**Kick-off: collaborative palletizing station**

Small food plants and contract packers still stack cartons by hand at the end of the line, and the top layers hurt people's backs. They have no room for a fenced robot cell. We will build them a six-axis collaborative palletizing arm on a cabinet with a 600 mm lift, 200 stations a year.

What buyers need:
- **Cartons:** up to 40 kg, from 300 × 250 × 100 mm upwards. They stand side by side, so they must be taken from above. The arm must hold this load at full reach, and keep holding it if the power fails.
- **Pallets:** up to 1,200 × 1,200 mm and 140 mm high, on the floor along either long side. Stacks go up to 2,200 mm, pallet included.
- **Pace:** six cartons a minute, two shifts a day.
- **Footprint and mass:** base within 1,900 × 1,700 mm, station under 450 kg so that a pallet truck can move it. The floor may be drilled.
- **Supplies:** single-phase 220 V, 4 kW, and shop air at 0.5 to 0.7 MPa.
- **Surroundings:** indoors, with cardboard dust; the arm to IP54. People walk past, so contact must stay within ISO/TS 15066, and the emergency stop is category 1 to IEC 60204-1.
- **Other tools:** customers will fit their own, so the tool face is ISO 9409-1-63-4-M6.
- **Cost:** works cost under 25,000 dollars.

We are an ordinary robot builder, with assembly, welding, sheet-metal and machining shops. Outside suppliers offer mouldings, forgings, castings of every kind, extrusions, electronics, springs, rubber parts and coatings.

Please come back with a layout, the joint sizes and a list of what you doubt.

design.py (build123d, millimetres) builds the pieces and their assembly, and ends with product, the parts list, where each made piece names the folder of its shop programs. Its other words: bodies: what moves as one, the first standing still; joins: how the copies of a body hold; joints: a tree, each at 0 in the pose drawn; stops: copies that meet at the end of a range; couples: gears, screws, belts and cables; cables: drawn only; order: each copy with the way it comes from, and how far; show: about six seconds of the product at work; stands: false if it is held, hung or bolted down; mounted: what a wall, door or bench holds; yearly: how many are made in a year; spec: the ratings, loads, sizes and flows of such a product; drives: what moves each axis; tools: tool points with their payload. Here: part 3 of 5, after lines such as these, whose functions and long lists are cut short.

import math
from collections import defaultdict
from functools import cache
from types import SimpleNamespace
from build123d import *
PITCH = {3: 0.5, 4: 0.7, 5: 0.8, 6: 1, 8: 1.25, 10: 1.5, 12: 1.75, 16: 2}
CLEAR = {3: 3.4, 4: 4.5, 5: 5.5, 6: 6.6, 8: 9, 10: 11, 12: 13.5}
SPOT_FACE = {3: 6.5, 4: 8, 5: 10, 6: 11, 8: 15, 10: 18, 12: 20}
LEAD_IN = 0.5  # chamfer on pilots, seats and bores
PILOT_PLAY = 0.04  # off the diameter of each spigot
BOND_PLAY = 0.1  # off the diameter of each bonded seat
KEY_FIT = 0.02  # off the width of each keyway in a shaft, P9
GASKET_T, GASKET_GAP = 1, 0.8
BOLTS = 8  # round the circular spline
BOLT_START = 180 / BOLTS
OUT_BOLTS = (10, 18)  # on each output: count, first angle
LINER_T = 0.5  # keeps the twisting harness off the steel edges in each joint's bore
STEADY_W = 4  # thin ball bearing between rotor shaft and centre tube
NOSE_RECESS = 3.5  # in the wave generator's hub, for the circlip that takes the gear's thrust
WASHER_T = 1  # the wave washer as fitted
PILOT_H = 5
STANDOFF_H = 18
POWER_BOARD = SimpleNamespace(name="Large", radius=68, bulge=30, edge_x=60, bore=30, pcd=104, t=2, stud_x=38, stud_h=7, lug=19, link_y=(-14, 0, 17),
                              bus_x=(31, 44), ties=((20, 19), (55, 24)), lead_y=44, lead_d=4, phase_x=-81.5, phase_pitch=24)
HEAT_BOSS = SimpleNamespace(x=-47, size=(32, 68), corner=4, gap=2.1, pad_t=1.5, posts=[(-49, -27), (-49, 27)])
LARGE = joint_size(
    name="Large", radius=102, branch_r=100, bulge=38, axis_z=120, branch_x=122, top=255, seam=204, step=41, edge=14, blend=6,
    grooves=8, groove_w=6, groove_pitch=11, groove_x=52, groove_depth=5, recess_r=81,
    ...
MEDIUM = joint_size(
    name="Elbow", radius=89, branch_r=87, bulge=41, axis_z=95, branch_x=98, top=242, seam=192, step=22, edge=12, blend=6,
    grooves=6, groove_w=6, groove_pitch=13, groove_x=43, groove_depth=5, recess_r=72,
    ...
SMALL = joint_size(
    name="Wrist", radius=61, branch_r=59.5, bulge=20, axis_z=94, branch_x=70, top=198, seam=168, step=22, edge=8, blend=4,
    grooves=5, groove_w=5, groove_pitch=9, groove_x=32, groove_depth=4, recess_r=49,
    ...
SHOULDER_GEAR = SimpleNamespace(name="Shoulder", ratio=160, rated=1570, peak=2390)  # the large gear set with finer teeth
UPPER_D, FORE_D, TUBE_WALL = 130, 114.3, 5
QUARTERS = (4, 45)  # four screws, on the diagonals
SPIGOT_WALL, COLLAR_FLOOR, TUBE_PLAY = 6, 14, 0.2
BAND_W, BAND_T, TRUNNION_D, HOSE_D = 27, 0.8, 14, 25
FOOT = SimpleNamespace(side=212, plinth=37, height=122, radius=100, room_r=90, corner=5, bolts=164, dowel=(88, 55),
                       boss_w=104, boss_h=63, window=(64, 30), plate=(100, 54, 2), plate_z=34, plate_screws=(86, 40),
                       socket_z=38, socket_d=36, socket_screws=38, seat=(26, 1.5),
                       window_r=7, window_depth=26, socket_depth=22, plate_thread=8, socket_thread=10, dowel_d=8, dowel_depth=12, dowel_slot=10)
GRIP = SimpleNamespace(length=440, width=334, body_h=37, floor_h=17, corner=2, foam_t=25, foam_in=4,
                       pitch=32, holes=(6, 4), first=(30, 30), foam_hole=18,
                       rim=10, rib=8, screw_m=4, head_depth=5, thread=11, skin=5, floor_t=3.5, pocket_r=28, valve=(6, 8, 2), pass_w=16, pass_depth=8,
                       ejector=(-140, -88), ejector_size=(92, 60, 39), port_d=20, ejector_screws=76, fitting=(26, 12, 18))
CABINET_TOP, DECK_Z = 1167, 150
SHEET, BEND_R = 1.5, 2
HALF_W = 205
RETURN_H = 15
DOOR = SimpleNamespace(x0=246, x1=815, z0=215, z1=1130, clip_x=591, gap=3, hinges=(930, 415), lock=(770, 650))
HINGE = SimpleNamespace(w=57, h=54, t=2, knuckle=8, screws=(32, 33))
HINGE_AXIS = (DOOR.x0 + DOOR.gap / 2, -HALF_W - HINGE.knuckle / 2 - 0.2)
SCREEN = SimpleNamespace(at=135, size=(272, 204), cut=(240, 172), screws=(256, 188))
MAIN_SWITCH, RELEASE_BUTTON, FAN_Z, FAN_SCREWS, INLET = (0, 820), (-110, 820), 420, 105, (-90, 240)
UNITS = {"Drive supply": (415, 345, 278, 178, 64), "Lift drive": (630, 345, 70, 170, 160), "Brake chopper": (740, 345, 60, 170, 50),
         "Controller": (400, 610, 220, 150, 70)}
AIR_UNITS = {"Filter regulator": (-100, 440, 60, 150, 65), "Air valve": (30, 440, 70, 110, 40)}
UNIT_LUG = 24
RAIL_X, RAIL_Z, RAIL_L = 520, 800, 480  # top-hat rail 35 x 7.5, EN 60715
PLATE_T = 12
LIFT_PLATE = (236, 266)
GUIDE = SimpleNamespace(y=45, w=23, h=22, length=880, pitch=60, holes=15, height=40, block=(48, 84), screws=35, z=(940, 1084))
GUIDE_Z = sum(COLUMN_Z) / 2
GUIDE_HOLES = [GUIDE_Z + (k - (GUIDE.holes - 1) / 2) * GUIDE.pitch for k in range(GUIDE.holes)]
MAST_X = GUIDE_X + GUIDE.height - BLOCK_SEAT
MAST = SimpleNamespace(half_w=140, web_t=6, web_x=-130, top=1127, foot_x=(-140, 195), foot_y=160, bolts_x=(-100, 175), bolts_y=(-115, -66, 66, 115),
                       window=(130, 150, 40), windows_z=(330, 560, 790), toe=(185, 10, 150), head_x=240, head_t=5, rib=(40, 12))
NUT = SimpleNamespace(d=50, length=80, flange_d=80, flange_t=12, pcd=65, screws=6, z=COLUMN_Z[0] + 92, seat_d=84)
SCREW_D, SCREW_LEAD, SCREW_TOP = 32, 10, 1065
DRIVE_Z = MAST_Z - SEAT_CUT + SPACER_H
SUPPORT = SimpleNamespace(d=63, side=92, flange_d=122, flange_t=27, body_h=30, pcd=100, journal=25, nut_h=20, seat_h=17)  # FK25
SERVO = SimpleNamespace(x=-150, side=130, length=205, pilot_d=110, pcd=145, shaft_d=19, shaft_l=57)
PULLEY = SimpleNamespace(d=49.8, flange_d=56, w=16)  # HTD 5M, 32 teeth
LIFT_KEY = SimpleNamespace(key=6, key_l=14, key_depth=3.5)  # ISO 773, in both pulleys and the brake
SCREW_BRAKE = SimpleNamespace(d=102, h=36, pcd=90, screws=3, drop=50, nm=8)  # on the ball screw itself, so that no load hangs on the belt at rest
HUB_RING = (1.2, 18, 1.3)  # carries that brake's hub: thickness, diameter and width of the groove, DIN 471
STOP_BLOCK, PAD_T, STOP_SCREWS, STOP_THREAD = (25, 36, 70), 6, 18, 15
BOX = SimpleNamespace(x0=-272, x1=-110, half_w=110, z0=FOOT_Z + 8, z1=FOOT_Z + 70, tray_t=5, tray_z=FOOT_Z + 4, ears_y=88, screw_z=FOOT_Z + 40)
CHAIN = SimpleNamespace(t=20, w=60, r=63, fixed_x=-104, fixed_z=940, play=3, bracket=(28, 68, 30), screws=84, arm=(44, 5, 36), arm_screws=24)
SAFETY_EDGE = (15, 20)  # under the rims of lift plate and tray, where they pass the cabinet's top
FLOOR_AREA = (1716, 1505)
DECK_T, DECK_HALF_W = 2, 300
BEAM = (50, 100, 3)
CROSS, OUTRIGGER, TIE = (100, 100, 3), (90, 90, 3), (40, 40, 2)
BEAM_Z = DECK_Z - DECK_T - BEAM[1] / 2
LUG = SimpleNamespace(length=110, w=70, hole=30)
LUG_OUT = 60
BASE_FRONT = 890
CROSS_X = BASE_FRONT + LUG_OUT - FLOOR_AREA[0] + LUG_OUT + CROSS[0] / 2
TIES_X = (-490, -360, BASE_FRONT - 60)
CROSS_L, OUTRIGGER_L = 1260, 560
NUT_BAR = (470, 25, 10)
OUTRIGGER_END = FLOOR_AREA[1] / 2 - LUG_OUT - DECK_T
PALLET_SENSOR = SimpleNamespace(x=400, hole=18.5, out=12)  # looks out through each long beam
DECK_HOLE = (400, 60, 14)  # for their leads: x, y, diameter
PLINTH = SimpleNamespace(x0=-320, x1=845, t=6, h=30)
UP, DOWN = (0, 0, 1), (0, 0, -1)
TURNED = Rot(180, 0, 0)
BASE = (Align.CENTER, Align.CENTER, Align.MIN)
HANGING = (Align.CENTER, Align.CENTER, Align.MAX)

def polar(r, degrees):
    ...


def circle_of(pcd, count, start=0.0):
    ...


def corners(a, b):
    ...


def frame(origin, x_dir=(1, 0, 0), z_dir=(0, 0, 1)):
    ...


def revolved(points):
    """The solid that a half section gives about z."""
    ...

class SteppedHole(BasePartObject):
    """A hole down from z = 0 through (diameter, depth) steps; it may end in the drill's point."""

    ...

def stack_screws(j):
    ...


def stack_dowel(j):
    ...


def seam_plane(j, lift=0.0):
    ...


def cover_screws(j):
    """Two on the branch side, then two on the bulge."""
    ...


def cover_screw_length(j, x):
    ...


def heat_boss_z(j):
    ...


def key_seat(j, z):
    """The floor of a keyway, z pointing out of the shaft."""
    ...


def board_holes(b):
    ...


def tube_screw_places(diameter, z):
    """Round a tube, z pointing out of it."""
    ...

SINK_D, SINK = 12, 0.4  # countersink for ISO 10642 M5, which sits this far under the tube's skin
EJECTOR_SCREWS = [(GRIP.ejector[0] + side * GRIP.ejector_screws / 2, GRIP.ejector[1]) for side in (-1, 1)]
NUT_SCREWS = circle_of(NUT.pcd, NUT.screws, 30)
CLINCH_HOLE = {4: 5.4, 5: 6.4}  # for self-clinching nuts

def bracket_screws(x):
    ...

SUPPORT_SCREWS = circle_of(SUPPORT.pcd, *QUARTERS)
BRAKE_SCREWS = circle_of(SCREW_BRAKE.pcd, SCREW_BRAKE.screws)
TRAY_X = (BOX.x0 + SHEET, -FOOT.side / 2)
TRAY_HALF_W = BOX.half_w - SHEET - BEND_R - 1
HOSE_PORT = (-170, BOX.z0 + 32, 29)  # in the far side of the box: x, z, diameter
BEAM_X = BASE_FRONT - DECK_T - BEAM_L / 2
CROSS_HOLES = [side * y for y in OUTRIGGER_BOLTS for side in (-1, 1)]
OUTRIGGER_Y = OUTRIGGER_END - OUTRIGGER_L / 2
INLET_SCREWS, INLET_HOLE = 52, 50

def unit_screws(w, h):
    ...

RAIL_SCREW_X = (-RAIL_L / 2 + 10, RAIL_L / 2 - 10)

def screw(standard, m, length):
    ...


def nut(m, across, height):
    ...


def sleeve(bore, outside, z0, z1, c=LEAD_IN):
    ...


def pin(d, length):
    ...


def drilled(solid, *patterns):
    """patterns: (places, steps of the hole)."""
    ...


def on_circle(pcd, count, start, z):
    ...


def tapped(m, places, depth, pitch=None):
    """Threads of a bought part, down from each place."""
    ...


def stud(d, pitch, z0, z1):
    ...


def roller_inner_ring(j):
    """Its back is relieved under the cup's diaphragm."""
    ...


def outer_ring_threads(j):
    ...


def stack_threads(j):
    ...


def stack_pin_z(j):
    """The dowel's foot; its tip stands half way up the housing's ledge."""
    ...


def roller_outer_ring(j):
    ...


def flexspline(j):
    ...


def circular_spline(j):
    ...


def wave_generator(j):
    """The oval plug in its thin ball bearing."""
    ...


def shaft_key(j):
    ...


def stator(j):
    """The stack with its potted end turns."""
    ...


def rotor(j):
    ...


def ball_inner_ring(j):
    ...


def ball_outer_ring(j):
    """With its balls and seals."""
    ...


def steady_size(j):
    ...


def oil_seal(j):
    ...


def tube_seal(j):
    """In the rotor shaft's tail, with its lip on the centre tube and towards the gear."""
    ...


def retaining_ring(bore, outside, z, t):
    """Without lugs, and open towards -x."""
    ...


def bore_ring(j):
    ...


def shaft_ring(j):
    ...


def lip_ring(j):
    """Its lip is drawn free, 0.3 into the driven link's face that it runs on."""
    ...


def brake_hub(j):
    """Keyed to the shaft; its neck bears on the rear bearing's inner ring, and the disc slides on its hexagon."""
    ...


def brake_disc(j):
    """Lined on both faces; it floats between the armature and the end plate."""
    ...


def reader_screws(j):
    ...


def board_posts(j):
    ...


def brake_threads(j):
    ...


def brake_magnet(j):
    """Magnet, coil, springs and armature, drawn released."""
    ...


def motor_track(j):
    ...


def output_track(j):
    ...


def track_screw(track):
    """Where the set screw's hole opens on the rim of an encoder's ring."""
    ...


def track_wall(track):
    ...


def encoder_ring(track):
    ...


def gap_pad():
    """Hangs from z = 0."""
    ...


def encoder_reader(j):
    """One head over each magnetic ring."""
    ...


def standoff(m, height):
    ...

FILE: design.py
def standoff_threads(m, height):
    return stud(m, PITCH[m], 0, -2 * m) + tapped(m, [Pos(0, 0, height)], 2 * m + 2)


# ---------------------------------------------------------------- on the arm
def band_clamp(tube_d):
    """T-bolt clamp about z; its bolt lies along y on the +x side, with the head towards -y."""
    x = tube_d / 2 + BAND_T + TRUNNION_D / 2 - 2
    with BuildPart() as part:
        Cylinder(tube_d / 2 + BAND_T, BAND_W)
        with Locations((x, -17), (x, 17)):
            Cylinder(TRUNNION_D / 2, BAND_W)
        with BuildSketch():
            for side in (-1, 1):  # the band's two loops
                Polygon(*[(a, side * b) for a, b in ((x + 3, 23), polar(tube_d / 2 + BAND_T - 0.1, 42), polar(tube_d / 2 - 1, 42), (x - 12, 14))][::side], align=None)
        extrude(amount=BAND_W / 2, both=True)
        with Locations(frame((x, 0, 0), z_dir=(0, -1, 0))):
            Cylinder(4, 76)
        with BuildSketch(Plane((x, -30, 0), z_dir=(0, -1, 0))):
            RegularPolygon(6.5, 6, major_radius=False)
        extrude(amount=9)
        Hole(tube_d / 2)
    return part.part


def ejector():
    w, d, h = GRIP.ejector_size
    with BuildPart() as part:
        Box(w, d, h, align=BASE)
        fillet(part.edges().filter_by(Axis.Z), 3)
        with Locations(*[(x - GRIP.ejector[0], 0, h) for x, _ in EJECTOR_SCREWS]):
            SteppedHole((SPOT_FACE[4], 5), (CLEAR[4], h))
        with Locations(Rot(180, 0, 0)):
            SteppedHole((GRIP.port_d, h - 8))
        out, apart, high = GRIP.fitting  # push-in elbows: vacuum and blow-off
        with Locations(*[frame((w / 2, y, 8), (0, 1, 0), (1, 0, 0)) for y in (-apart, apart)]):
            Cylinder(6, out, align=BASE)
        with Locations(*[(w / 2 + out, y, 1) for y in (-apart, apart)]):
            Cylinder(7, high - 1, align=BASE)
    return part.part


def check_valve():
    """Its collar lies under z = 0. The rush of air through an open hole lifts a ball onto its seat; the ball is not drawn"""
    d, length, bore = GRIP.valve
    return revolved([(bore / 2, -1), (d / 2 + 1, -1), (d / 2 + 1, 0), (d / 2, 0), (d / 2, length, LEAD_IN), (bore / 2, length)])


def grommet(bore_d, hole_d, t):
    """Snaps into a wall of thickness t, whose outside is z = 0."""
    bore, hole, lip = bore_d / 2, hole_d / 2, hole_d / 2 + 2
    return revolved([(bore, -t - 2), (hole, -t - 2), (hole + 0.6, -t), (hole, -t), (hole, 0), (lip, 0), (lip, 3, 1), (bore, 3, 1)])


STUD_FLANGE = 1


def earth_stud():
    """Its wide flange is the lug's bare seat."""
    return revolved([(0, 0), (6, 0), (6, STUD_FLANGE), (2, STUD_FLANGE), (2, 10, 0.4), (0, 10)])


def earth_lug():
    """A ring terminal; its barrel lies towards -y."""
    with BuildPart() as part:
        Cylinder(5, 1, align=BASE)
        with Locations((0, -8)):
            Box(6, 16, 1, align=BASE)
        with Locations(frame((0, -8, 3), z_dir=(0, -1, 0))):
            Cylinder(3, 8, align=BASE)
        Hole(2.15)
    return part.part


def base_socket():
    with BuildPart() as part:
        Box(48, 48, 3, align=BASE)
        fillet(part.edges().filter_by(Axis.Z), 4)
        Cylinder(16, 20, align=BASE)
        Cylinder(14.5, 22, align=HANGING)
        with Locations(*corners(FOOT.socket_screws, FOOT.socket_screws)):
            Hole(CLEAR[4] / 2)
    return part.part


def base_plug():
    return revolved([(16, 8), (20, 8, 1), (20, 30, 1), (17, 30), (17, 52), (12, 62), (0, 62), (0, 20), (16, 20)])


# ---------------------------------------------------------------- lift
def guide_rail():
    """HGR25 along y, its seat on z = 0."""
    g = GUIDE
    with BuildPart() as part:
        Box(g.w, g.length, g.h, align=BASE)
        with Locations((-g.w / 2, 0, 13), (g.w / 2, 0, 13)):
            Box(5, g.length, 5, mode=Mode.SUBTRACT)
        with Locations(*[(0, z - GUIDE_Z, g.h) for z in GUIDE_HOLES]):
            SteppedHole((11, 9), (7, g.h))
    return part.part


BLOCK_THREADS = [Pos(x, y, GUIDE.height) for x, y in corners(GUIDE.screws, GUIDE.screws)]


def guide_block():
    """HGH25CA."""
    g, play = GUIDE, 0.1
    with BuildPart() as part:
        with Locations((0, 0, 5.5)):
            Box(g.block[0], 58, g.height - 5.5, align=BASE)
            Box(g.block[0] - 1, g.block[1], g.height - 6.5, align=BASE)
        Box(g.w + play, g.block[1], g.h + play, align=BASE, mode=Mode.SUBTRACT)
        with Locations((-g.w / 2, 0, 13), (g.w / 2, 0, 13)):
            Box(5 - play, g.block[1], 5 - play)
        with Locations(*BLOCK_THREADS):
            SteppedHole((6, 8))
    return part.part


SERVO_Z = DRIVE_Z + PLATE_T
SUPPORT_Z = SERVO_Z + SUPPORT.seat_h
LOCK_NUT_Z = SUPPORT_Z - SUPPORT.body_h
SCREW_END_Z = LOCK_NUT_Z - SUPPORT.nut_h  # below it the screw has the servo shaft's diameter
PULLEY_Z = SERVO_Z - SERVO.shaft_l
PULLEY_TOP = PULLEY_Z + PULLEY.w + 4

BRAKE_Z = DRIVE_Z - SCREW_BRAKE.drop  # its top
HUB_DROP = 22  # from there to the underside of its hub
LIFT_KEYS_Z = ((PULLEY_Z + PULLEY_TOP) / 2, BRAKE_Z - 12)


def add_flat(z0, z1):
    """For the pulley's set screw."""
    with Locations((0, SERVO.shaft_d / 2 - 1, z0)):
        Box(SERVO.shaft_d, 2, z1 - z0, align=(Align.CENTER, Align.MIN, Align.MIN), mode=Mode.SUBTRACT)


def lift_key_seat(z):
    return frame((SERVO.shaft_d / 2 - LIFT_KEY.key_depth, 0, z), UP, (1, 0, 0))


def add_keyway(z):
    with BuildSketch(Plane(lift_key_seat(z))) as slot:
        SlotOverall(LIFT_KEY.key_l, LIFT_KEY.key - KEY_FIT)
    extrude(slot.sketch, amount=LIFT_KEY.key, mode=Mode.SUBTRACT)


def with_keyway(hub):
    with BuildPart() as part:
        add(hub)
        with Locations((SERVO.shaft_d / 2 - LIFT_KEY.key_depth, 0, 0)):
            Box(LIFT_KEY.key + 0.3, LIFT_KEY.key + 0.02, 2 * SCREW_BRAKE.h, align=(Align.MIN, Align.CENTER, Align.CENTER), mode=Mode.SUBTRACT)
    return part.part


def ball_screw():
    top, end, journal, tip = SUPPORT_Z + SUPPORT.flange_t, SERVO.shaft_d / 2, SUPPORT.journal / 2, BRAKE_Z - HUB_DROP - 4
    with BuildPart() as part:
        add(revolved([(0, tip), (end, tip, LEAD_IN), (end, SCREW_END_Z), (journal, SCREW_END_Z, LEAD_IN), (journal, top), (SCREW_D / 2, top), (SCREW_D / 2, SCREW_TOP, 2), (0, SCREW_TOP)]))
        add(sleeve(HUB_RING[1], SUPPORT.journal, BRAKE_Z - HUB_DROP - HUB_RING[2], BRAKE_Z - HUB_DROP, 0), mode=Mode.SUBTRACT)
        add_flat(PULLEY_Z + 2, PULLEY_TOP - 2)
        for z in LIFT_KEYS_Z:
            add_keyway(z)
    return part.part


BRAKE_SEAT = 9  # of its three screws' heads, under the brake


def screw_brake():
    """Flange, armature, springs and magnet; it hangs from z = 0."""
    b = SCREW_BRAKE
    body = revolved([(16.2, 0), (b.d / 2, 0, LEAD_IN), (b.d / 2, -b.h, 1), (16.2, -b.h), (16.2, -9.2), (38.5, -9.2), (38.5, -4.8), (16.2, -4.8)])
    return drilled(body, ([Pos(x, y, -b.h) * TURNED for x, y in BRAKE_SCREWS], (SPOT_FACE[5], BRAKE_SEAT), (CLEAR[5], b.h)))


def screw_brake_rotor():
    """Its hub, with the friction disc that floats on it."""
    r = SERVO.shaft_d / 2 + 0.01
    return with_keyway(revolved([(r, -2), (16, -2), (16, -5), (38, -5), (38, -9), (16, -9), (16, -HUB_DROP), (r, -HUB_DROP)]))


def ball_nut():
    """The face of its flange is z = 0."""
    r = SCREW_D / 2 + 0.05
    body = revolved([(r, -NUT.flange_t), (NUT.flange_d / 2, -NUT.flange_t, 1), (NUT.flange_d / 2, 0, 1), (NUT.d / 2, 0), (NUT.d / 2, NUT.length - NUT.flange_t, 1), (r, NUT.length - NUT.flange_t)])
    return drilled(body, ([Pos(*p) for p in NUT_SCREWS], (CLEAR[8], NUT.flange_t)))


SUPPORT_SEAT = 11  # of its screws' heads


def support_housing():
    s = SUPPORT
    with BuildPart() as part:
        Cylinder(s.flange_d / 2, s.flange_t - 1, align=BASE)
        Box(s.side, s.side, s.flange_t, align=BASE, mode=Mode.INTERSECT)
        Cylinder(s.d / 2, s.body_h - 1, align=HANGING)
        Hole(17.55)
        Cylinder(20.05, 20.1, mode=Mode.SUBTRACT)
        with Locations(*[(x, y, s.flange_t - 1) for x, y in SUPPORT_SCREWS]):
            SteppedHole((17.5, SUPPORT_SEAT), (CLEAR[10], s.flange_t - 1))
    return part.part


def support_rings():
    s = SUPPORT
    return revolved([(s.journal / 2, -s.body_h), (17.5, -s.body_h), (17.5, -10), (20, -10), (20, 10), (17.5, 10), (17.5, s.flange_t), (s.journal / 2, s.flange_t)])


def servo_case():
    """Its flange is z = 0 and it stands above it."""
    s = SERVO
    with BuildPart() as part:
        Box(s.side, s.side, 12, align=BASE)
        with BuildSketch(Plane.XY.offset(12)) as body:
            Rectangle(s.side - 4, s.side - 4)
            chamfer(body.vertices(), 36)
        extrude(amount=s.length - 52)
        Cylinder(42, s.length, align=BASE)
        Cylinder(s.pilot_d / 2, 5, align=HANGING)
        with Locations((-s.side / 2, 0, 130)):  # its two sockets
            Box(24, 70, 30)
        with Locations((0, 0, -5)):
            Cylinder(s.shaft_d / 2 + 0.05, 25, align=BASE, mode=Mode.SUBTRACT)
        with Locations((0, 0, 20)):
            Cylinder(30.05, 100, align=BASE, mode=Mode.SUBTRACT)
        with Locations(*on_circle(s.pcd, *QUARTERS, 12)):
            SteppedHole((CLEAR[8], 12))
    return part.part


def servo_shaft():
    r, end = SERVO.shaft_d / 2, -SERVO.shaft_l
    with BuildPart() as part:
        add(revolved([(0, end), (r, end, LEAD_IN), (r, 20.05), (30, 20.05), (30, 119.95), (0, 119.95)]))
        add_flat(end, PULLEY_TOP - 2 - SERVO_Z)
        add_keyway(LIFT_KEYS_Z[0] - SERVO_Z)
    return part.part


PULLEY_SCREW = frame((0, PULLEY.d / 2, 2 + PULLEY.w / 2), (0, 0, 1), (0, 1, 0))


def pulley():
    p, r = PULLEY, SERVO.shaft_d / 2 + 0.01
    body = revolved([(r, 0), (p.flange_d / 2, 0), (p.flange_d / 2, 2), (p.d / 2, 2), (p.d / 2, p.w + 2), (p.flange_d / 2, p.w + 2), (p.flange_d / 2, p.w + 4), (r, p.w + 4)])
    return with_keyway(drilled(body, ([PULLEY_SCREW], (5, p.d / 2 - 8))))


def belt():
    with BuildPart() as part:
        with BuildSketch():
            with Locations((SERVO.x / 2, 0)):
                SlotCenterToCenter(-SERVO.x, PULLEY.d + 3.6)
                SlotCenterToCenter(-SERVO.x, PULLEY.d, mode=Mode.SUBTRACT)
        extrude(amount=PULLEY.w - 1)
    return part.part


def block(w, d, h):
    with BuildPart() as part:
        Box(w, d, h, align=BASE)
    return part.part


BRACKET_EAR = 5


def chain_bracket():
    """Hangs from z = 0; the cables are tied to its comb."""
    with BuildPart() as part:
        Box(*CHAIN.bracket, align=HANGING)
        Box(CHAIN.bracket[0], CHAIN.screws + 14, BRACKET_EAR, align=HANGING)
        Box(CHAIN.t + 1, CHAIN.w + 1, CHAIN.bracket[2], align=HANGING, mode=Mode.SUBTRACT)
        with Locations(*bracket_screws(0)):
            SteppedHole((CLEAR[5], BRACKET_EAR))
    return part.part


def safety_edge(closed_x, open_x, half_w):
    """A mitred U of rubber profile that hangs from z = 0."""
    w, h = SAFETY_EDGE
    inner = closed_x + math.copysign(w, open_x - closed_x)
    half = [(closed_x, half_w), (open_x, half_w), (open_x, half_w - w), (inner, half_w - w)]
    with BuildPart() as part:
        with BuildSketch():
            Polygon(*half, *[(x, -y) for x, y in half[::-1]], align=None)
        extrude(amount=h, dir=DOWN)
    return part.part


FOOT_STEM = 95


def levelling_foot():
    """Stands on z = 0; the tab on its +x side takes a floor anchor."""
    with BuildPart() as part:
        add(revolved([(0, 0), (30, 0), (30, 8), (14, 16), (8, 16), (8, FOOT_STEM, 1), (0, FOOT_STEM)]))
        with BuildSketch():
            with Locations((25, 0)):
                SlotCenterToCenter(50, 40)
            with Locations((52, 0)):
                Circle(7, mode=Mode.SUBTRACT)
        extrude(amount=5)
    return part.part


# ---------------------------------------------------------------- cabinet fittings
def hinge_leaf(side):
    """On z = 0 with its pin along y: side -1 is the frame's leaf, with the pin; side 1 the door's."""
    h, lift, knuckles = HINGE, -HINGE_AXIS[1] - HALF_W, 5
    with BuildPart() as part:
        with Locations((side * (h.w / 2 + h.knuckle / 2 + 0.5) / 2, 0)):
            Box(h.w / 2 - h.knuckle / 2 - 0.5, h.h, h.t, align=BASE)
        fillet(part.edges().filter_by(Axis.Z).group_by(Axis.X)[-1 if side > 0 else 0], 4)
        for k in range(side > 0, knuckles, 2):
            y, length = (k - 2) * h.h / knuckles, h.h / knuckles - 0.1 * (side > 0)
            with Locations(frame((0, y, lift), z_dir=(0, 1, 0))):
                Cylinder(h.knuckle / 2, length)
            with Locations((side * h.knuckle / 2, y)):
                Box(h.knuckle - 1, length, h.t, align=BASE)
        with Locations(frame((0, 0, lift), z_dir=(0, 1, 0))):
            Cylinder(2 + 0.03 * (side > 0), h.h, mode=Mode.SUBTRACT if side > 0 else Mode.ADD)
        with Locations(*[(side * h.screws[0] / 2, end * h.screws[1] / 2, h.t) for end in (-1, 1)]):
            SteppedHole((CLEAR[5], h.t))
    return part.part


BARREL_L = RETURN_H + SHEET - 2
CAM_Z = -RETURN_H - SHEET - 0.4  # the cam passes behind the stop's lip


def lock_housing():
    return revolved([(6.05, -BARREL_L), (11, -BARREL_L), (11, 0), (14, 0), (14, 5, 1.5), (8.05, 5), (8.05, -3), (6.05, -3)])


def lock_insert():
    """With a wing to turn it and pull the door by, a slot for the key, and a square for the cam."""
    with BuildPart() as part:
        add(revolved([(0, CAM_Z), (8, CAM_Z), (8, -BARREL_L - 0.05), (6, -BARREL_L - 0.05), (6, -2.95), (8, -2.95), (8, 4), (0, 4)]))
        with Locations((0, 0, CAM_Z)):
            Box(8, 8, 3.5, align=HANGING)
        with BuildSketch(Plane.YZ):
            Polygon((-7, 4), (7, 4), (7, 12), (22, 20), (22, 30), (-22, 30), (-22, 20), (-7, 12), align=None)
        extrude(amount=3.5, both=True)
        with Locations((0, 0, 30)):
            Box(2, 8, 12, align=HANGING, mode=Mode.SUBTRACT)
        with Locations(Pos(0, 0, CAM_Z - 3.5) * Rot(180, 0, 0)):
            SteppedHole((5, 10))
    return part.part


def lock_cam():
    reach = DOOR.x1 - DOOR.lock[0] - 4
    with BuildPart() as part:
        with BuildSketch(Plane.XY.offset(CAM_Z)):
            with Locations((reach / 2 - 5, 0)):
                RectangleRounded(reach + 10, 18, 5)
            Rectangle(8.05, 8.05, mode=Mode.SUBTRACT)
        extrude(amount=-4)
    return part.part


# ---------------------------------------------------------------- electrics
def panel_device(head, depth):
    """For a 22.5 hole (IEC 60947-5-1); head: its half section above the panel."""
    return revolved([(0, -depth), (9.5, -depth), (9.5, -14), (11, -14), (11, 0), *head])


BUTTON_HEAD = [(14.5, 0), (14.5, 9, 1), (11, 9), (11, 11, 1), (0, 11)]
MUSHROOM = [(15, 0), (15, 12), (10, 12), (10, 20), (20, 20), (20, 28), (14, 33), (0, 35)]


def main_switch():
    with BuildPart() as part:
        add(panel_device([(30, 0), (30, 6, 2), (20, 6), (20, 14, 1), (0, 14)], 60))
        Box(10, 44, 32, align=BASE)
    return part.part


SCREEN_THREADS = [Pos(*p) * Rot(180, 0, 0) for p in corners(*SCREEN.screws)]


def touch_screen():
    with BuildPart() as part:
        Box(*SCREEN.size, 9, align=BASE)
        fillet(part.edges().filter_by(Axis.Z), 6)
        with Locations((0, 0, 9)):
            Box(222, 134, 1, align=HANGING, mode=Mode.SUBTRACT)
        Box(SCREEN.cut[0] - 4, SCREEN.cut[1] - 4, 36, align=HANGING)
        with Locations(*SCREEN_THREADS):
            SteppedHole((4, 7.5))
    return part.part


FAN_THREADS = [Pos(*p) for p in corners(FAN_SCREWS, FAN_SCREWS)]


def fan():
    """Its outlet face is z = 0."""
    with BuildPart() as part:
        Box(120, 120, 38, align=HANGING)
        fillet(part.edges().filter_by(Axis.Z), 6)
        Hole(57)
        Cylinder(24, 38, align=HANGING)
        with Locations((0, 0, -34)):
            Box(116, 5, 4, align=HANGING)
            Box(5, 116, 4, align=HANGING)
        with Locations(*FAN_THREADS):
            SteppedHole((4, 12))
    return part.part


INLET_THREADS = [Pos(*p) * Rot(180, 0, 0) for p in corners(INLET_SCREWS, INLET_SCREWS)]


def mains_inlet():
    with BuildPart() as part:
        Box(68, 68, 9, align=BASE)
        fillet(part.edges().filter_by(Axis.Z), 6)
        Cylinder(28, 50, align=BASE)
        Cylinder(24, 25, align=HANGING)
        with Locations((0, 0, 50)):
            SteppedHole((50, 38))
        with Locations(*[(x, y, 12) for x, y in circle_of(25, 3, 270)]):
            Cylinder(3, 30, align=BASE)
        with Locations(*INLET_THREADS):
            SteppedHole((4, 7.5))
    return part.part


TERMINAL_H = 6


def plate_unit(name):
    """A case on a back plate with two lugs, its terminals underneath."""
    _, _, w, h, depth = (UNITS | AIR_UNITS)[name]
    with BuildPart() as part:
        Box(w, h + 2 * UNIT_LUG, 2, align=BASE)
        Box(w, h, depth, align=BASE)
        with Locations((0, -h / 2, 10)):
            Box(w - 8, 2 * TERMINAL_H, 28, align=BASE)
        with Locations(*[(0, h / 2 - 16 - 10 * k, depth) for k in range(4)]):
            Box(w - 24, 4, 2, align=HANGING, mode=Mode.SUBTRACT)
        with Locations(*[(x, y, 2) for x, y in unit_screws(w, h)]):
            SteppedHole((CLEAR[4], 2))
    return part.part


def top_hat_rail():
    with BuildPart() as part:
        with BuildSketch(Plane.YZ):
            half = [(13.5, 0), (13.5, 6.5), (17.5, 6.5), (17.5, 7.5), (12.5, 7.5), (12.5, 1)]
            Polygon(*half, *[(-y, z) for y, z in half[::-1]], align=None)
        extrude(amount=RAIL_L / 2, both=True)
        with Locations(*[(x, 0, 1) for x in RAIL_SCREW_X]):
            SteppedHole((CLEAR[4], 1))
    return part.part


# On the top-hat rail: x of each copy, width, depth
RAIL_UNITS = {"Breaker": ([325], 36, 70), "Control supply": ([395], 63, 110), "Contactor": ([470, 520], 45, 85),
              "Safety relay": ([585], 45, 110), "Terminal block": ([660], 100, 45), "Earth block": ([726], 28, 45)}


def rail_unit(name):
    _, w, depth = RAIL_UNITS[name]
    with BuildPart() as part:
        with Locations((0, 0, 4)):
            Box(w, 90, 0.65 * depth, align=BASE)
            Box(w, 45, depth, align=BASE)
        with Locations((0, 0, 6.5)):  # its clip
            Box(w, 35, 1, align=BASE, mode=Mode.SUBTRACT)
            Box(w, 31, 3, align=HANGING, mode=Mode.SUBTRACT)
    return part.part


# ================================================================ list of pieces
PIECES, BUILDERS = {}, {}
SILVER, BLACK, GREY, DARK = "#c4c6c6 paint", "#1b1b1c paint", "#70706e paint", "#2c2d30 paint"
CAST, BAR, STEEL, SHEET_STEEL = "aluminium A356", "aluminium 6061-T6", "mild steel S235", "steel DC01"  # the foundry also ages its castings to T6


def made(name, material, finish):
    folder = name.lower().replace(" ", "_")
    PIECES[name], BUILDERS[name] = {"folder": folder, "material": material, "finish": finish}, globals()["make_" + folder]


def bought(name, what, builder, grams=None, finish="steel", material="steel", **more):
    PIECES[name], BUILDERS[name] = {"bought": what, "finish": finish, "material": material, **({"grams": grams} if grams else {}), **more}, builder
    return name


def standard(name, what, builder):
    """Screws are of class 10.9, and set with thread locker on all that moves."""
    PIECES[name], BUILDERS[name] = {"bought": what, "finish": "zinc steel"}, builder
    return name


def list_gear(j, gear, grams):
    what = f"strain wave reducer set for joint modules, size {j.gear}, {gear.ratio}:1"
    for piece, builder, weight in zip(("flexspline", "circular spline", "wave generator"), (flexspline, circular_spline, wave_generator), grams):
        bought(f"{gear.name} {piece}", what, lambda builder=builder: builder(j), weight)


def list_joint(j, grams):
    """The pieces of one size of joint. grams: of the bought ones, from their catalogues."""
    n, g = j.name, iter(grams)
    for piece, material, finish in (("housing", CAST, SILVER), ("cover", CAST, SILVER), ("gasket", "rubber NBR", "dark grey rubber"), ("motor casing", BAR, "aluminium"),
                                    ("end plate", "steel C45", "steel"), ("rotor shaft", "alloy steel 42CrMo4", "steel"), ("clamp ring", "steel C45", "steel"), ("centre tube", "steel C45", "steel")):
        made(f"{n} {piece}", material, finish)
    roller = f"crossed roller bearing {j.gear_d} mm, pitch circle {j.ring_d}, C {j.ring_kn} kN, sealed, with mounting holes"
    ball = f"deep-groove ball bearing {j.bearing}-2RS, {j.shaft_d} x {j.bearing_d} x {j.bearing_w}"
    motor = f"frameless servo motor {j.stator_d} mm, 48 V, {j.motor_nm:g} N m, {j.kt} N m per A, with thermistor"
    brake = f"spring-applied brake 24 V, {j.brake_nm} N m"
    bought(f"{n} roller inner ring", roller, lambda: roller_inner_ring(j), next(g))
    bought(f"{n} roller outer ring", roller, lambda: roller_outer_ring(j), next(g), threads=tapped(j.gear_m, *outer_ring_threads(j)) + tapped(j.stack_m, *stack_threads(j)))
    bought(f"{n} stator", motor, lambda: stator(j), next(g), "copper")
    bought(f"{n} rotor", motor, lambda: rotor(j), next(g))
    bought(f"{n} ball inner ring", ball, lambda: ball_inner_ring(j), next(g))
    bought(f"{n} ball outer ring", ball, lambda: ball_outer_ring(j), next(g))
    bought(f"{n} brake magnet", "magnet and armature of " + brake, lambda: brake_magnet(j), next(g), "blackened steel", threads=tapped(3, brake_threads(j), 8))
    bought(f"{n} brake disc", "floating friction disc and hexagon hub for " + brake, lambda: brake_disc(j), next(g), "dark grey plastic", "aluminium")
    bought(f"{n} brake hub", "floating friction disc and hexagon hub for " + brake, lambda: brake_hub(j), next(g))
    for piece, kind, track in (("motor", "incremental", motor_track(j)), ("output", "absolute, 20 bit", output_track(j))):
        bought(f"{n} {piece} encoder ring", f"magnetic encoder ring, {kind}", lambda track=track: encoder_ring(track), next(g), "blackened steel", "aluminium",
               threads=tapped(3, [track_screw(track)], track_wall(track)))
    bought(f"{n} encoder reader", "twin read head for two encoder rings, 5 V, BiSS", lambda: encoder_reader(j), 10, "black plastic", "PBT-GF30")
    bought(f"{n} oil seal", f"radial shaft seal {j.shaft_d} x {j.seal_d} x {j.seal_w}", lambda: oil_seal(j), None, "black rubber", "rubber NBR")
    bought(f"{n} tube seal", f"thin-section shaft seal {j.tube_d} x {j.steady_d} x {j.tube_seal_w}", lambda: tube_seal(j), None, "green rubber", "rubber NBR")
    bought(f"{n} bore ring", f"circlip without lugs for a {j.bearing_d} bore, DIN 472 groove", lambda: bore_ring(j), None, "blackened steel", "spring steel", flexible=True)
    bought(f"{n} shaft ring", f"circlip without lugs for a {j.nose_d} shaft, DIN 471 groove", lambda: shaft_ring(j), None, "blackened steel", "spring steel", flexible=True)
    bought(f"{n} lip ring", f"axial lip seal {j.mouth_d:g} mm", lambda: lip_ring(j), None, "dark grey rubber", "rubber NBR")
    bought(f"{n} wave washer", f"wave spring washer for a {j.bearing_d} mm bearing, 2.5 free", lambda: sleeve(j.bearing_d - 4, j.bearing_d - 0.6, 0, WASHER_T, 0), None, "blackened steel", "spring steel")
    thin = f"thin-section ball bearing {j.steady}-ZZ, {j.tube_d} x {j.steady_d} x {STEADY_W}"
    bought(f"{n} steady inner ring", thin, lambda: ball_inner_ring(steady_size(j)))
    bought(f"{n} steady outer ring", thin, lambda: ball_outer_ring(steady_size(j)))
    liner = j.tube_bore - BOND_PLAY
    bought(f"{n} liner", f"polyamide sleeving {j.tube_bore} mm, cut to length", lambda: sleeve(liner - 2 * LINER_T, liner, -PILOT_H - 2, j.z_tube, 0), None, "white plastic", "PA6")
    bought(f"{n} key", f"parallel key ISO 773, {j.key} x {j.key} x {j.key_l}", lambda: shaft_key(j))


for gear_set in (LARGE, SHOULDER_GEAR):
    list_gear(LARGE, gear_set, (800, 1850, 1700))
list_gear(MEDIUM, MEDIUM, (450, 1050, 800))
list_gear(SMALL, SMALL, (150, 420, 300))
list_joint(LARGE, (3200, 3500, 2450, 1530, 40, 90, 1450, 100, 150, 50, 35))
list_joint(MEDIUM, (1650, 2400, 1650, 880, 35, 75, 950, 65, 85, 45, 30))
list_joint(SMALL, (520, 930, 520, 190, 8, 16, 380, 25, 40, 20, 15))
for piece in ("Large drive board", "Wrist drive board"):
    made(piece, "FR4", "green plastic")
for piece in ("Base foot", "Elbow fitting"):
    made(piece, CAST, SILVER)
made("Service plate", "aluminium 5052-H32", SILVER)
made("Elbow cap", BAR, SILVER)
for piece in ("Shoulder collar", "Elbow collar", "Forearm collar", "Wrist plug", "Upper arm tube", "Forearm tube"):
    made(piece, BAR, "#2a2a2b paint")
for piece in ("Output plate", "Tool flange", "Post"):
    made(piece, BAR, "aluminium")
for piece in ("Gripper body", "Gripper floor"):
    made(piece, BAR, BLACK)
for piece in ("Gripper gasket", "Ejector gasket", "Service gasket", "Cap gasket"):
    made(piece, "rubber NBR", "dark grey rubber")
made("Foam pad", "foam", "black foam")
for piece in ("Column", "Lift plate", "Cable tray"):
    made(piece, STEEL, BLACK)
for piece in ("Nut plate", "Stop tongue"):
    made(piece, "structural steel S355", BLACK)
for piece in ("Near guard", "Far guard"):
    made(piece, SHEET_STEEL, BLACK)
made("Cable box", SHEET_STEEL, "#0e0e0f paint")
for piece in ("Mast plate", "Mast web", "Mast rib", "Mast foot", "Head rail", "Guard comb", "Long beam", "Tie", "Cross beam", "Outrigger", "Nut bar",
              "Beam cap", "Outrigger cap", "Bed bar", "Foot lug", "Deck", "Plinth rail"):
    made(piece, STEEL, DARK)
PIECES["Foot lug"]["threads"] = tapped(16, [Pos(0, 0, PLATE_T)], PLATE_T)
for piece in ("Drive plate", "Bearing seat", "Spacer", "Stop block", "Chain arm"):
    made(piece, STEEL, "zinc steel")
for piece in ("Rear shell", "Rear top", "Middle panel", "Door side", "Far side", "Control hood", "Door", "Door stop", "Mounting plate"):
    made(piece, SHEET_STEEL, GREY)

bought("Standoff", f"hexagon standoff M3 x {STANDOFF_H}, male-female", lambda: standoff(3, STANDOFF_H), None, "brass", "brass", threads=standoff_threads(3, STANDOFF_H))
bought("Board post", f"nylon standoff M3 x {STANDOFF_H}, male-female", lambda: standoff(3, STANDOFF_H), None, "white plastic", "PA6", threads=standoff_threads(3, STANDOFF_H))
bought("Gap pad", f"self-adhesive thermal gap pad, 5 W/mK, {HEAT_BOSS.pad_t} thick, cut to size", gap_pad, 10, "light grey rubber", "rubber silicone")
bought("Upper arm clamp", "T-bolt band clamp 122-130", lambda: band_clamp(UPPER_D), None, "chrome", "stainless steel", flexible=True)
bought("Forearm clamp", "T-bolt band clamp 113-121", lambda: band_clamp(FORE_D), None, "chrome", "stainless steel", flexible=True)
bought("Ejector", "multi-stage vacuum ejector, 360 L/min and 0.75 bar of vacuum at 6 bar, with blow-off and vacuum switch 24 V", ejector, 450, BLACK, "aluminium")
bought("Check valve", "press-in flow-closing ball valve for vacuum, 6 mm", check_valve, None, "black plastic", "aluminium")
bought("Grommet", "rubber grommet for 25 mm conduit", lambda: grommet(HOSE_D + 0.2, HOSE_PORT[2], SHEET), None, "black rubber", "rubber EPDM")
bought("Deck grommet", "rubber grommet for a 14 mm hole", lambda: grommet(9, DECK_HOLE[2], DECK_T), None, "black rubber", "rubber EPDM")
bought("Earth stud", "earthing weld stud M4 x 10 with 12 mm flange", earth_stud, None, "copper", threads=stud(4, PITCH[4], STUD_FLANGE, 10))
bought("Earth lug", "ring terminal M4 for 6 mm2", earth_lug, None, "tin", "copper")
bought("Earth lock washer", "serrated lock washer DIN 6798 A, M4", lambda: sleeve(4.3, 8, 0, 0.5, 0), None, "zinc steel")
bought("Base socket", "keyed hybrid panel socket, 2 x 80 A and 12 signal pins", base_socket, 120, "zinc", "zinc")
bought("Base plug", "keyed hybrid cable plug, 2 x 80 A and 12 signal pins", base_plug, 160, "zinc", "zinc")
bought("Guide rail", f"profile rail HGR25 x {GUIDE.length}", guide_rail, 2820)
bought("Guide block", "ball guide block HGH25CA", guide_block, 510, threads=tapped(6, BLOCK_THREADS, 8))
BALL_SCREW = f"ball screw {SCREW_D} x {SCREW_LEAD} with flanged nut, ends machined"
bought("Ball screw", BALL_SCREW, ball_screw, 4940, threads=stud(SUPPORT.journal, 1.5, LOCK_NUT_Z, SCREW_END_Z))
bought("Ball nut", BALL_SCREW, ball_nut, 950)
bought("Support housing", "fixed bearing unit FK25, angular contact pair", support_housing, 1600, "blackened steel")
bought("Support rings", "fixed bearing unit FK25, angular contact pair", support_rings, 250)
bought("Bearing lock nut", "precision lock nut M25 x 1.5", lambda: nut(SUPPORT.journal, 35, SUPPORT.nut_h), None, "blackened steel",
       threads=tapped(SUPPORT.journal, [Pos(0, 0, SUPPORT.nut_h)], SUPPORT.nut_h, 1.5))
LIFT_BRAKE = f"spring-applied safety brake 24 V, {SCREW_BRAKE.nm} N m, bore 19 with keyway"
bought("Screw brake", LIFT_BRAKE, screw_brake, 1350, "blackened steel")
bought("Screw brake rotor", LIFT_BRAKE, screw_brake_rotor, 120)
bought("Hub ring", f"circlip without lugs for a {SERVO.shaft_d} shaft, DIN 471 groove", lambda: retaining_ring(HUB_RING[1], SERVO.shaft_d + 4, 0, HUB_RING[0]),
       None, "blackened steel", "spring steel")
bought("Brake standoff", f"steel standoff M5 x {SCREW_BRAKE.drop}, male-female", lambda: standoff(5, SCREW_BRAKE.drop), None, "zinc steel", threads=standoff_threads(5, SCREW_BRAKE.drop))
bought("Lift key", f"parallel key ISO 773, {LIFT_KEY.key} x {LIFT_KEY.key} x {LIFT_KEY.key_l}", lambda: shaft_key(LIFT_KEY))
LIFT_MOTOR = "servo motor 220 V 1 kW, 4.77 N m, 2000 rpm, with 24 V brake and absolute encoder"
bought("Lift motor", LIFT_MOTOR, servo_case, 6000, BLACK, "aluminium")
bought("Lift motor shaft", LIFT_MOTOR, servo_shaft, 1800)
bought("Pulley", "toothed pulley HTD 5M-15, 32 teeth, bore 19 with keyway", pulley, 230, threads=tapped(5, [PULLEY_SCREW], PULLEY.d / 2 - 9.6))
bought("Belt", "toothed belt HTD 460-5M-15", belt, 30, "black rubber", "rubber CR")
bought("Stop pad", "self-adhesive rubber buffer 24 x 30 x 6", lambda: block(24, 30, PAD_T), None, "black rubber", "rubber NR")
bought("Limit switch", "inductive proximity switch M12 x 1, 24 V", lambda: revolved([(0, 0), (6, 0, 0.5), (6, 42), (4, 42), (4, 50), (0, 50)]), 30, "nickel", "brass", threads=stud(12, 1, 42, 0))
bought("Chain bracket", f"end bracket with strain relief for an energy chain {CHAIN.t} x {CHAIN.w}", chain_bracket, None, "black plastic", "PA6")
EDGE = f"self-adhesive safety edge {SAFETY_EDGE[0]} x {SAFETY_EDGE[1]} (ISO 13856-2), 24 V, made up to length"
bought("Plate safety edge", EDGE, lambda: safety_edge(LIFT_PLATE[0] / 2, -LIFT_PLATE[0] / 2, LIFT_PLATE[1] / 2), 150, "black rubber", "rubber EPDM")
bought("Tray safety edge", EDGE, lambda: safety_edge(TRAY_X[0] + 2 * BOX.tray_t, -LIFT_PLATE[0] / 2 - 2, TRAY_HALF_W), 100, "black rubber", "rubber EPDM")
bought("Pallet sensor", "diffuse photoelectric sensor M18 x 1, 24 V", lambda: revolved([(0, -75), (9, -75, 1), (9, 0, 1), (0, 0)]), 60, "nickel", "brass", threads=stud(18, 1, 0, -75))
bought("Sensor nut", "thin nut M18 x 1, 24 across flats", lambda: nut(18, 24, 4), None, "nickel", "brass", threads=tapped(18, [Pos(0, 0, 4)], 4, 1))
bought("Levelling foot", "levelling foot M16 with anchor tab", levelling_foot, 480, "zinc steel", threads=stud(16, 2, FOOT_STEM, 18))
bought("Frame leaf", "surface hinge 57 x 54, stainless", lambda: hinge_leaf(-1), None, "chrome", "stainless steel")
bought("Door leaf", "surface hinge 57 x 54, stainless", lambda: hinge_leaf(1), None, "chrome", "stainless steel")
bought("Lock housing", "quarter-turn cabinet lock with keyed wing knob and friction ring", lock_housing, 35, "chrome", "zinc", threads=stud(22, 1.5, 0, -BARREL_L))
bought("Lock insert", "quarter-turn cabinet lock with keyed wing knob and friction ring", lock_insert, 55, "chrome", "zinc", threads=tapped(5, [Pos(0, 0, CAM_Z - 3.5) * Rot(180, 0, 0)], 10))
bought("Lock cam", "cam for a cabinet lock, 41 mm", lock_cam, None, "zinc steel")
bought("Panel nut", "panel nut M22 x 1.5", lambda: nut(22, 27, 5), None, "zinc steel", threads=tapped(22, [Pos(0, 0, 5)], 5, 1.5))
BARREL = stud(22, 1.5, 0, -14)
bought("Push button", "push button 22 mm, 24 V, lit", lambda: panel_device(BUTTON_HEAD, 45), 40, "green plastic", "PA6", threads=BARREL)
bought("Release button", "key-operated hold-to-run button 22 mm, 24 V", lambda: panel_device(BUTTON_HEAD, 45), 60, "yellow plastic", "PA6", threads=BARREL)
bought("Signal socket", "panel socket M12, eight pins, in a 22 mm adapter", lambda: panel_device([(13, 0), (13, 4), (7, 4), (7, 14, 1), (0, 14)], 24), 40, "nickel", "brass", threads=BARREL)
bought("Stop button", "emergency stop button 22 mm, two positively opened contacts", lambda: panel_device(MUSHROOM, 50), 60, "red plastic", "PA6", threads=BARREL)
bought("Main switch", "two-pole main switch 250 V 32 A", main_switch, 140, "black plastic", "PA6", threads=BARREL)
bought("Air inlet", "bulkhead push-in coupling for 8 mm tube", lambda: panel_device([(13, 0), (13, 6), (9, 6), (9, 20, 1), (0, 20)], 30), 60, "nickel", "brass", threads=BARREL)
bought("Touch screen", "10 inch touch panel 24 V 8 W", touch_screen, 1100, "black plastic", "PC-ABS V0", threads=tapped(4, SCREEN_THREADS, 7.5))
bought("Fan", "filter fan 24 V 5 W, 120 mm", fan, 300, "black plastic", "PBT-GF30 V0", threads=tapped(4, FAN_THREADS, 12))
bought("Mains inlet", "panel inlet IEC 60309, 230 V 32 A, 2P+E", mains_inlet, 180, "blue plastic", "PA6 V0", threads=tapped(4, INLET_THREADS, 7.5))
for piece, what, grams, finish in (
        ("Drive supply", "switching power supply 220 V to 48 V, 3 kW, with its own fan", 4000, "aluminium"), ("Lift drive", "servo drive 220 V 1 kW, CANopen, safe torque off, brake output", 1600, "black plastic"),
        ("Brake chopper", "brake chopper 48 V with 500 W resistor", 900, "aluminium"), ("Controller", "robot motion controller 24 V 40 W, CAN FD master, 16 safe I/O", 1800, "aluminium"),
        ("Air valve", "twin solenoid valve 24 V, vacuum latching and blow-off", 450, "aluminium"), ("Filter regulator", "filter regulator G3/8 with pressure switch 24 V", 600, "light grey plastic")):
    bought(piece, what, lambda piece=piece: plate_unit(piece), grams, finish, "aluminium")
bought("Top hat rail", "top-hat rail 35 x 7.5, EN 60715", top_hat_rail, None, "zinc steel")
for piece, what, grams in (("Breaker", "two-pole circuit breaker C25, with rail clip", 220), ("Control supply", "switching power supply 220 V to 24 V, 240 W, with rail clip", 1000),
                           ("Contactor", "safety contactor 32 A, coil 24 V, with rail clip", 450), ("Safety relay", "two-channel safety controller 24 V, PL d, with delayed outputs and inputs for stop, scanner and safety edges, with rail clip", 300),
                           ("Terminal block", "terminal block 76 A with fuses, 63 A for the arm, with rail clip", 350), ("Earth block", "earth terminal block, ten ways, with rail clip", 90)):
    bought(piece, what, lambda piece=piece: rail_unit(piece), grams, "light grey plastic", "PA6 V0")

# ================================================================ where each copy goes, in the order of assembly
PLACES, BODIES, JOINS, JOINTS, COUPLES, DRIVES = defaultdict(list), defaultdict(list, frame=[]), [], [], [], []


def way_of(place, local=UP):
    return [round(v, 5) for v in (place * Pos(*local)).position - place.position]


def copy_of(piece, body, place):
    PLACES[piece].append(place)
    BODIES[body].append(f"{piece}-{len(PLACES[piece])}")
    return BODIES[body][-1]


def put(steps, piece, body, place, travel, way=None):
    """One copy, which comes down its own z unless a way is given; the first of a group has no travel."""
    name = copy_of(piece, body, place)
    steps.append({"put": [name], **({"from": list(way or way_of(place)), "travel": travel} if travel else {})})
    return name


def put_all(steps, piece, body, places, travel, way=None):
    """Copies that come the same way go in one step."""
    names, by_way = [], defaultdict(list)
    for place in places:
        names.append(copy_of(piece, body, place))
        by_way[tuple(way or way_of(place))].append(names[-1])
    steps += [{"put": some, "from": list(w), "travel": travel} for w, some in by_way.items()]
    return names


def put_unit(steps, parts, place, travel, way=None):
    """The fixed and the moving part of a bought unit, as (piece, body)."""
    names = [copy_of(piece, body, place) for piece, body in parts]
    steps.append({"put": names, "from": list(way or way_of(place)), "travel": travel})
    return names


def put_group(steps, name, group, way, travel):
    steps += [{"group": name, "steps": group}, {"put": ["@" + name], "from": list(way), "travel": travel}]


def screws(steps, body, m, length, places, kind="ISO4762", sunk=3):
    label = {"ISO4762": "Cap screw", "ISO7380": "Button screw", "ISO10642": "Countersunk screw", "ISO4026": "Set screw"}[kind]
    piece = standard(f"{label} M{m}x{length}", f"{kind} M{m}x{length}", lambda: screw(kind, m, length))
    return put_all(steps, piece, body, places, length + sunk)


def dowel(steps, body, d, length, places, host):
    join("press", host, *put_all(steps, standard(f"Dowel {d}x{length}", f"ISO2338 {d}x{length}", lambda: pin(d, length)), body, places, length))


def clinch_nuts(steps, body, places, host, m=5, t=SHEET):
    """Behind the holes at places on the sheet's outside."""
    shank, rim = CLINCH_HOLE[m] / 2, {4: 3.95, 5: 4.35}[m]
    piece = standard(f"Clinch nut M{m}", f"CLINCH M{m}", lambda: revolved([(m / 2, -0.9), (shank, -0.9), (shank, 0), (rim, 0), (rim, 2), (m / 2, 2)]))
    join("press", host, *put_all(steps, piece, body, [p * Pos(0, 0, -t) * TURNED for p in places], 5))


def earth_point(steps, body, host, place):
    """A stud of its own, left bare by the coater."""
    join("weld", host, put(steps, "Earth stud", body, place, 15))
    put(steps, "Earth lock washer", body, place * Pos(0, 0, STUD_FLANGE), 15)
    put(steps, "Earth lug", body, place * Pos(0, 0, STUD_FLANGE + 0.5), 15)
    put(steps, standard("Nut M4", "ISO4032 M4", lambda: nut(4, 7, 3.2)), body, place * Pos(0, 0, STUD_FLANGE + 1.5), 15)


def join(how, host, *others):
    JOINS.extend([other, host, how] for other in others)


def hinge(name, on, moves, place, **more):
    JOINTS.append({"name": name, "type": "hinge", "on": on, "moves": moves, "at": list(place.position), "axis": way_of(place), **more})


def fit_track(steps, piece, track, body, home):
    put(steps, piece, body, home, 10)
    screws(steps, body, 3, 6, [home * track_screw(track) * Pos(0, 0, 6 - track_wall(track) - PILOT_PLAY / 2)], "ISO4026", 20)

def fit_motor(j, gear, home, own, spinning, driven):
    """The motor of a joint, built aside, from the wave generator to the motor's encoder ring."""
    n, steps, shaft_steps, plate_steps, up, back = j.name, [], [], [], way_of(home), way_of(home, DOWN)
    rings = [(f"{n} ball inner ring", spinning), (f"{n} ball outer ring", own)]
    plate = put(plate_steps, f"{n} end plate", own, home, 0)
    rear = put_unit(plate_steps, rings, home * Pos(0, 0, j.z_rear), 25, back)
    join("snap", plate, put(plate_steps, f"{n} bore ring", own, home, 12, back))

    shaft = put(shaft_steps, f"{n} rotor shaft", spinning, home, 0)
    magnets = put(shaft_steps, f"{n} rotor", spinning, home, j.z_tail - j.z_stack + 5)
    join("glue", shaft, magnets)
    put_group(shaft_steps, f"{spinning} end plate", plate_steps, up, 55)
    join("press", shaft, rear[0], put(shaft_steps, f"{n} key", spinning, home * key_seat(j, j.keys[1]), 8))
    put(shaft_steps, f"{n} brake hub", spinning, home, 35)
    join("snap", shaft, put(shaft_steps, f"{n} shaft ring", spinning, home * Pos(0, 0, j.z_hub), 15))
    seal = put(shaft_steps, f"{n} tube seal", spinning, home, 12)
    steady = put_unit(shaft_steps, [(f"{n} steady inner ring", driven), (f"{n} steady outer ring", spinning)], home * Pos(0, 0, j.z_steady), 8)
    join("press", shaft, seal, steady[1])

    case = put(steps, f"{n} motor casing", own, home, 0)
    fixed = put(steps, f"{n} stator", own, home, 80)
    join("glue", case, fixed)
    put(steps, f"{n} wave washer", own, home * Pos(0, 0, j.z_lip - WASHER_T), 25, back)
    put_group(steps, f"{spinning} shaft", shaft_steps, up, j.z_case - j.z_nose + 5)
    put(steps, f"{n} brake disc", spinning, home, 35)
    put(steps, f"{n} brake magnet", own, home, 35)
    screws(steps, own, j.case_m, j.case_screw, [home * p for p in on_circle(j.case_pcd, *QUARTERS, j.z_brake)])
    front = put_unit(steps, rings, home * Pos(0, 0, j.z_front), 50, back)
    join("press", case, put(steps, f"{n} oil seal", own, home, 35, back))
    key = put(steps, f"{n} key", spinning, home * key_seat(j, j.keys[0]), 8)
    wave = put(steps, f"{gear.name} wave generator", spinning, home, 25, back)
    join("press", shaft, front[0], key, wave)
    join("snap", shaft, put(steps, f"{n} shaft ring", spinning, home * Pos(0, 0, j.z_nose + NOSE_RECESS - j.shaft_ring[0]), 8, back))
    fit_track(steps, f"{n} motor encoder ring", motor_track(j), spinning, home)
    return steps, fixed, magnets, wave


def fit_joint(steps, name, j, face, host, driven, home, own, turns, span, speed, gear=None):
    """Gear, motor and encoders are stacked on the face that they drive, doweled and held by two screws; the housing goes over them last.
    It all comes apart again by screws from under the cover. The gear's flanges are laid in flange sealant. turns: which of the two bodies the joint moves."""
    n, gear, up, spinning = j.name, gear or j, way_of(home), f"{name} rotor"
    dowel(steps, driven, j.dowel_d, 2 * j.dowel_depth, [face * Pos(j.out_pcd / 2, 0, -j.dowel_depth)], host)
    rings = [copy_of(f"{n} roller inner ring", driven, face), copy_of(f"{n} roller outer ring", own, home)]
    bearing = [{"put": rings}]  # its dowel is pressed in on the bench, with the outer ring on the anvil
    dowel(bearing, own, j.stack_m, j.stack_pin, [home * Pos(*stack_dowel(j), stack_pin_z(j))], rings[1])
    put_group(steps, f"{name} bearing", bearing, up, 20)
    cup = put(steps, f"{gear.name} flexspline", driven, face, 45)
    clamp = put(steps, f"{n} clamp ring", driven, face, 60)
    screws(steps, driven, j.out_m, j.out_screw, [face * p for p in on_circle(j.out_pcd, *OUT_BOLTS, j.z_clamp)])
    tube = put(steps, f"{n} centre tube", driven, face, 60)
    join("glue", clamp, tube)
    join("glue", tube, put(steps, f"{n} liner", driven, face, j.z_tube + 10))
    put(steps, f"{gear.name} circular spline", own, home, j.z_tube)
    motor, fixed, magnets, wave = fit_motor(j, gear, home, own, spinning, driven)
    put_group(steps, f"{name} motor", motor, up, j.z_tube)
    screws(steps, own, j.stack_m, j.stack_screw, [home * Pos(x, y, j.z_ledge) for x, y in stack_screws(j)])
    fit_track(steps, f"{n} output encoder ring", output_track(j), driven, home)
    put(steps, f"{n} encoder reader", own, home, 20)
    screws(steps, own, 3, 10, [home * Pos(x, y, j.z_brake + 4) for x, y in reader_screws(j)])
    shell, lid = [], []
    body = put(shell, f"{n} housing", own, home, 0)
    join("press", body, put(shell, f"{n} lip ring", own, home, 12, way_of(home, DOWN)))
    put_group(steps, f"{name} housing", shell, up, j.z_tube + 10)
    screws(steps, own, j.gear_m, j.gear_screw, [home * p for p in on_circle(j.gear_pcd, BOLTS, BOLT_START, j.z_heads)])
    for piece, points in (("Standoff", board_holes(j.board)), ("Board post", board_posts(j))):
        put_all(steps, piece, own, [home * Pos(x, y, j.z_brake) for x, y in points], 50)
    put(steps, f"{j.board.name} drive board", own, home * Pos(0, 0, j.z_board), 40)
    screws(steps, own, 3, 6, [home * Pos(x, y, j.z_parts) for x, y in board_holes(j.board)])
    join("glue", body, put(steps, f"{n} gasket", own, home * seam_plane(j, GASKET_GAP - GASKET_T).location, 60, up))
    if j.board is POWER_BOARD:
        join("glue", put(lid, f"{n} cover", own, home, 0), put(lid, "Gap pad", own, home * Pos(HEAT_BOSS.x, 0, heat_boss_z(j)), 60, way_of(home, DOWN)))
        put_group(steps, f"{name} cover", lid, up, 70)
    else:
        put(steps, f"{n} cover", own, home, 60)
    for pair in (cover_screws(j)[:2], cover_screws(j)[2:]):
        screws(steps, own, j.cover_m, cover_screw_length(j, pair[0][0]), [home * Pos(x, y, j.top - j.head_depth) for x, y in pair])
    hinge(name, *((driven, own) if turns == own else (own, driven)), home, range=span)
    hinge(spinning, own, spinning, home)
    COUPLES.append({"follows": spinning, "drive": name, "ratio": gear.ratio if turns == own else -gear.ratio, "between": [wave, cup], "unit": True})
    DRIVES.append({"joint": name, "by": [fixed, magnets], "rated": gear.rated, "peak": gear.peak, "speed": speed, "brake": True})
    return body


def fit_collar(steps, piece, c, face, host, body):
    j = c.j
    dowel(steps, body, j.dowel_d, 2 * j.dowel_depth, [face * Pos(j.out_pcd / 2, 0, -j.dowel_depth)], host)
    name = put(steps, piece, body, face, 20)
    screws(steps, body, j.out_m, j.collar_screw, [face * p for p in on_circle(j.out_pcd, *OUT_BOLTS, COLLAR_FLOOR)])
    return name


def lock_tube(steps, c, face, collar_name, tube, body, piece, bolt_way):
    """Bond, four screws, and the conduit's band clamp over their heads."""
    join("glue", collar_name, tube)
    screws(steps, body, 5, 12, [face * p * Pos(0, 0, -SINK) for p in tube_screw_places(c.tube_d, c.clamp)], "ISO10642")
    clamp = copy_of(piece, body, frame((face * Pos(0, 0, c.clamp)).position, bolt_way, Vector(bolt_way).cross(Vector(0, 1, 0))))
    steps.append({"put": [clamp], "in_place": "opened"})
    join("clamp", tube, clamp)


def fit_foot(steps, lug_place, host):
    lug = put(steps, "Foot lug", "frame", lug_place, 20, DOWN)
    join("weld", host, lug)
    return lug_place


def fit_base():
    """The welded T of the base, its outriggers and its feet."""
    steps, lugs, along_y = [], [], Rot(0, 0, 90)
    cross = put(steps, "Cross beam", "frame", Pos(CROSS_X, 0, BEAM_Z) * along_y, 0)
    lug_z = BEAM_Z - BEAM[1] / 2 - PLATE_T
    beams = []
    for side in (-1, 1):
        y = side * (DECK_HALF_W - BEAM[0] / 2)
        beams.append(put(steps, "Long beam", "frame", Pos(BEAM_X, y, BEAM_Z), 20, (1, 0, 0)))
        join("weld", beams[-1], cross, put(steps, "Beam cap", "frame", frame((BASE_FRONT - DECK_T, y, BEAM_Z), (0, 1, 0), (1, 0, 0)), 20))
        lugs.append(fit_foot(steps, Pos(BASE_FRONT + LUG_OUT - LUG.hole, y, lug_z), beams[-1]))
        lugs.append(fit_foot(steps, Pos(CROSS_X - CROSS[0] / 2 - LUG_OUT + LUG.hole, side * (CROSS_L / 2 - LUG.w), lug_z) * Rot(0, 0, 180), cross))
    for piece, xs, z in (("Tie", TIES_X, DECK_Z - DECK_T - TIE[1] / 2), ("Bed bar", MAST.bolts_x, DECK_Z - DECK_T)):
        for name in put_all(steps, piece, "frame", [Pos(x, 0, z) * along_y for x in xs], 110):
            join("weld", name, *beams)
    deck = put(steps, "Deck", "frame", Pos(0, 0, DECK_Z - DECK_T), 20)
    join("weld", deck, *beams)
    inner = HALF_W - SHEET
    join("weld", deck, *put_all(steps, "Plinth rail", "frame", [frame((0, y, DECK_Z), z_dir=(0, -1, 0)) for y in (PLINTH.t - inner, inner)], 40, UP))
    z = BEAM_Z + (CROSS[1] - OUTRIGGER[1]) / 2 - CROSS[2]
    for side in (-1, 1):
        leg, outward = [], Pos(CROSS_X, 0, z) * Rot(0, 0, 90 * side)
        tube = put(leg, "Outrigger", "frame", outward * Pos(OUTRIGGER_Y, 0, 0), 0)
        join("weld", tube, put(leg, "Nut bar", "frame", outward * Pos(OUTRIGGER_Y, 0, OUTRIGGER[1] / 2 - OUTRIGGER[2] - NUT_BAR[2]), NUT_BAR[0] + 10, (0, -side, 0)))
        join("weld", tube, put(leg, "Outrigger cap", "frame", outward * frame((OUTRIGGER_END, 0, 0), (0, 1, 0), (1, 0, 0)), 20))
        lugs.append(fit_foot(leg, outward * Pos(FLOOR_AREA[1] / 2 - LUG.hole, 0, -OUTRIGGER[1] / 2 - PLATE_T), tube))
        put_group(steps, f"outrigger {side + 1}", leg, (0, side, 0), OUTRIGGER_L)
    screws(steps, "frame", 8, 16, [Pos(CROSS_X, y, BEAM_Z + CROSS[1] / 2) for y in CROSS_HOLES])
    sideways = [Pos(p.position.X, p.position.Y, 0) * Rot(0, 0, 0 if abs(p.position.Y) > CROSS_L / 2 else 90 if p.position.Y > 0 else -90) for p in lugs]
    feet = put_all(steps, "Levelling foot", "frame", sideways, FOOT_STEM, DOWN)
    put_all(steps, standard("Nut M16", "ISO4032 M16", lambda: nut(16, 24, 14.8)), "frame", [p * Pos(0, 0, PLATE_T) for p in lugs], 60)
    join("snap", deck, put(steps, "Deck grommet", "frame", Pos(*DECK_HOLE[:2], DECK_Z), 10))
    for side in (-1, 1):
        wall = frame((PALLET_SENSOR.x, side * DECK_HALF_W, BEAM_Z), z_dir=(0, side, 0))
        put(steps, "Pallet sensor", "frame", wall * Pos(0, 0, PALLET_SENSOR.out), 80)
        put_all(steps, "Sensor nut", "frame", [wall, wall * Pos(0, 0, -BEAM[0]) * TURNED], 20)
    return steps, feet


def on_mast(y, z, depth=PLATE_T):
    """A place on the back of the mast plate, or that far behind its front."""
    return frame((MAST_X + depth, y, z), (0, 1, 0), (1, 0, 0))


def fit_chain_bracket(steps, body, x, z):
    put(steps, "Chain bracket", body, Pos(x, 0, z), 10, DOWN)
    screws(steps, body, 5, 10, [Pos(*p, z - BRACKET_EAR) * TURNED for p in bracket_screws(x)])
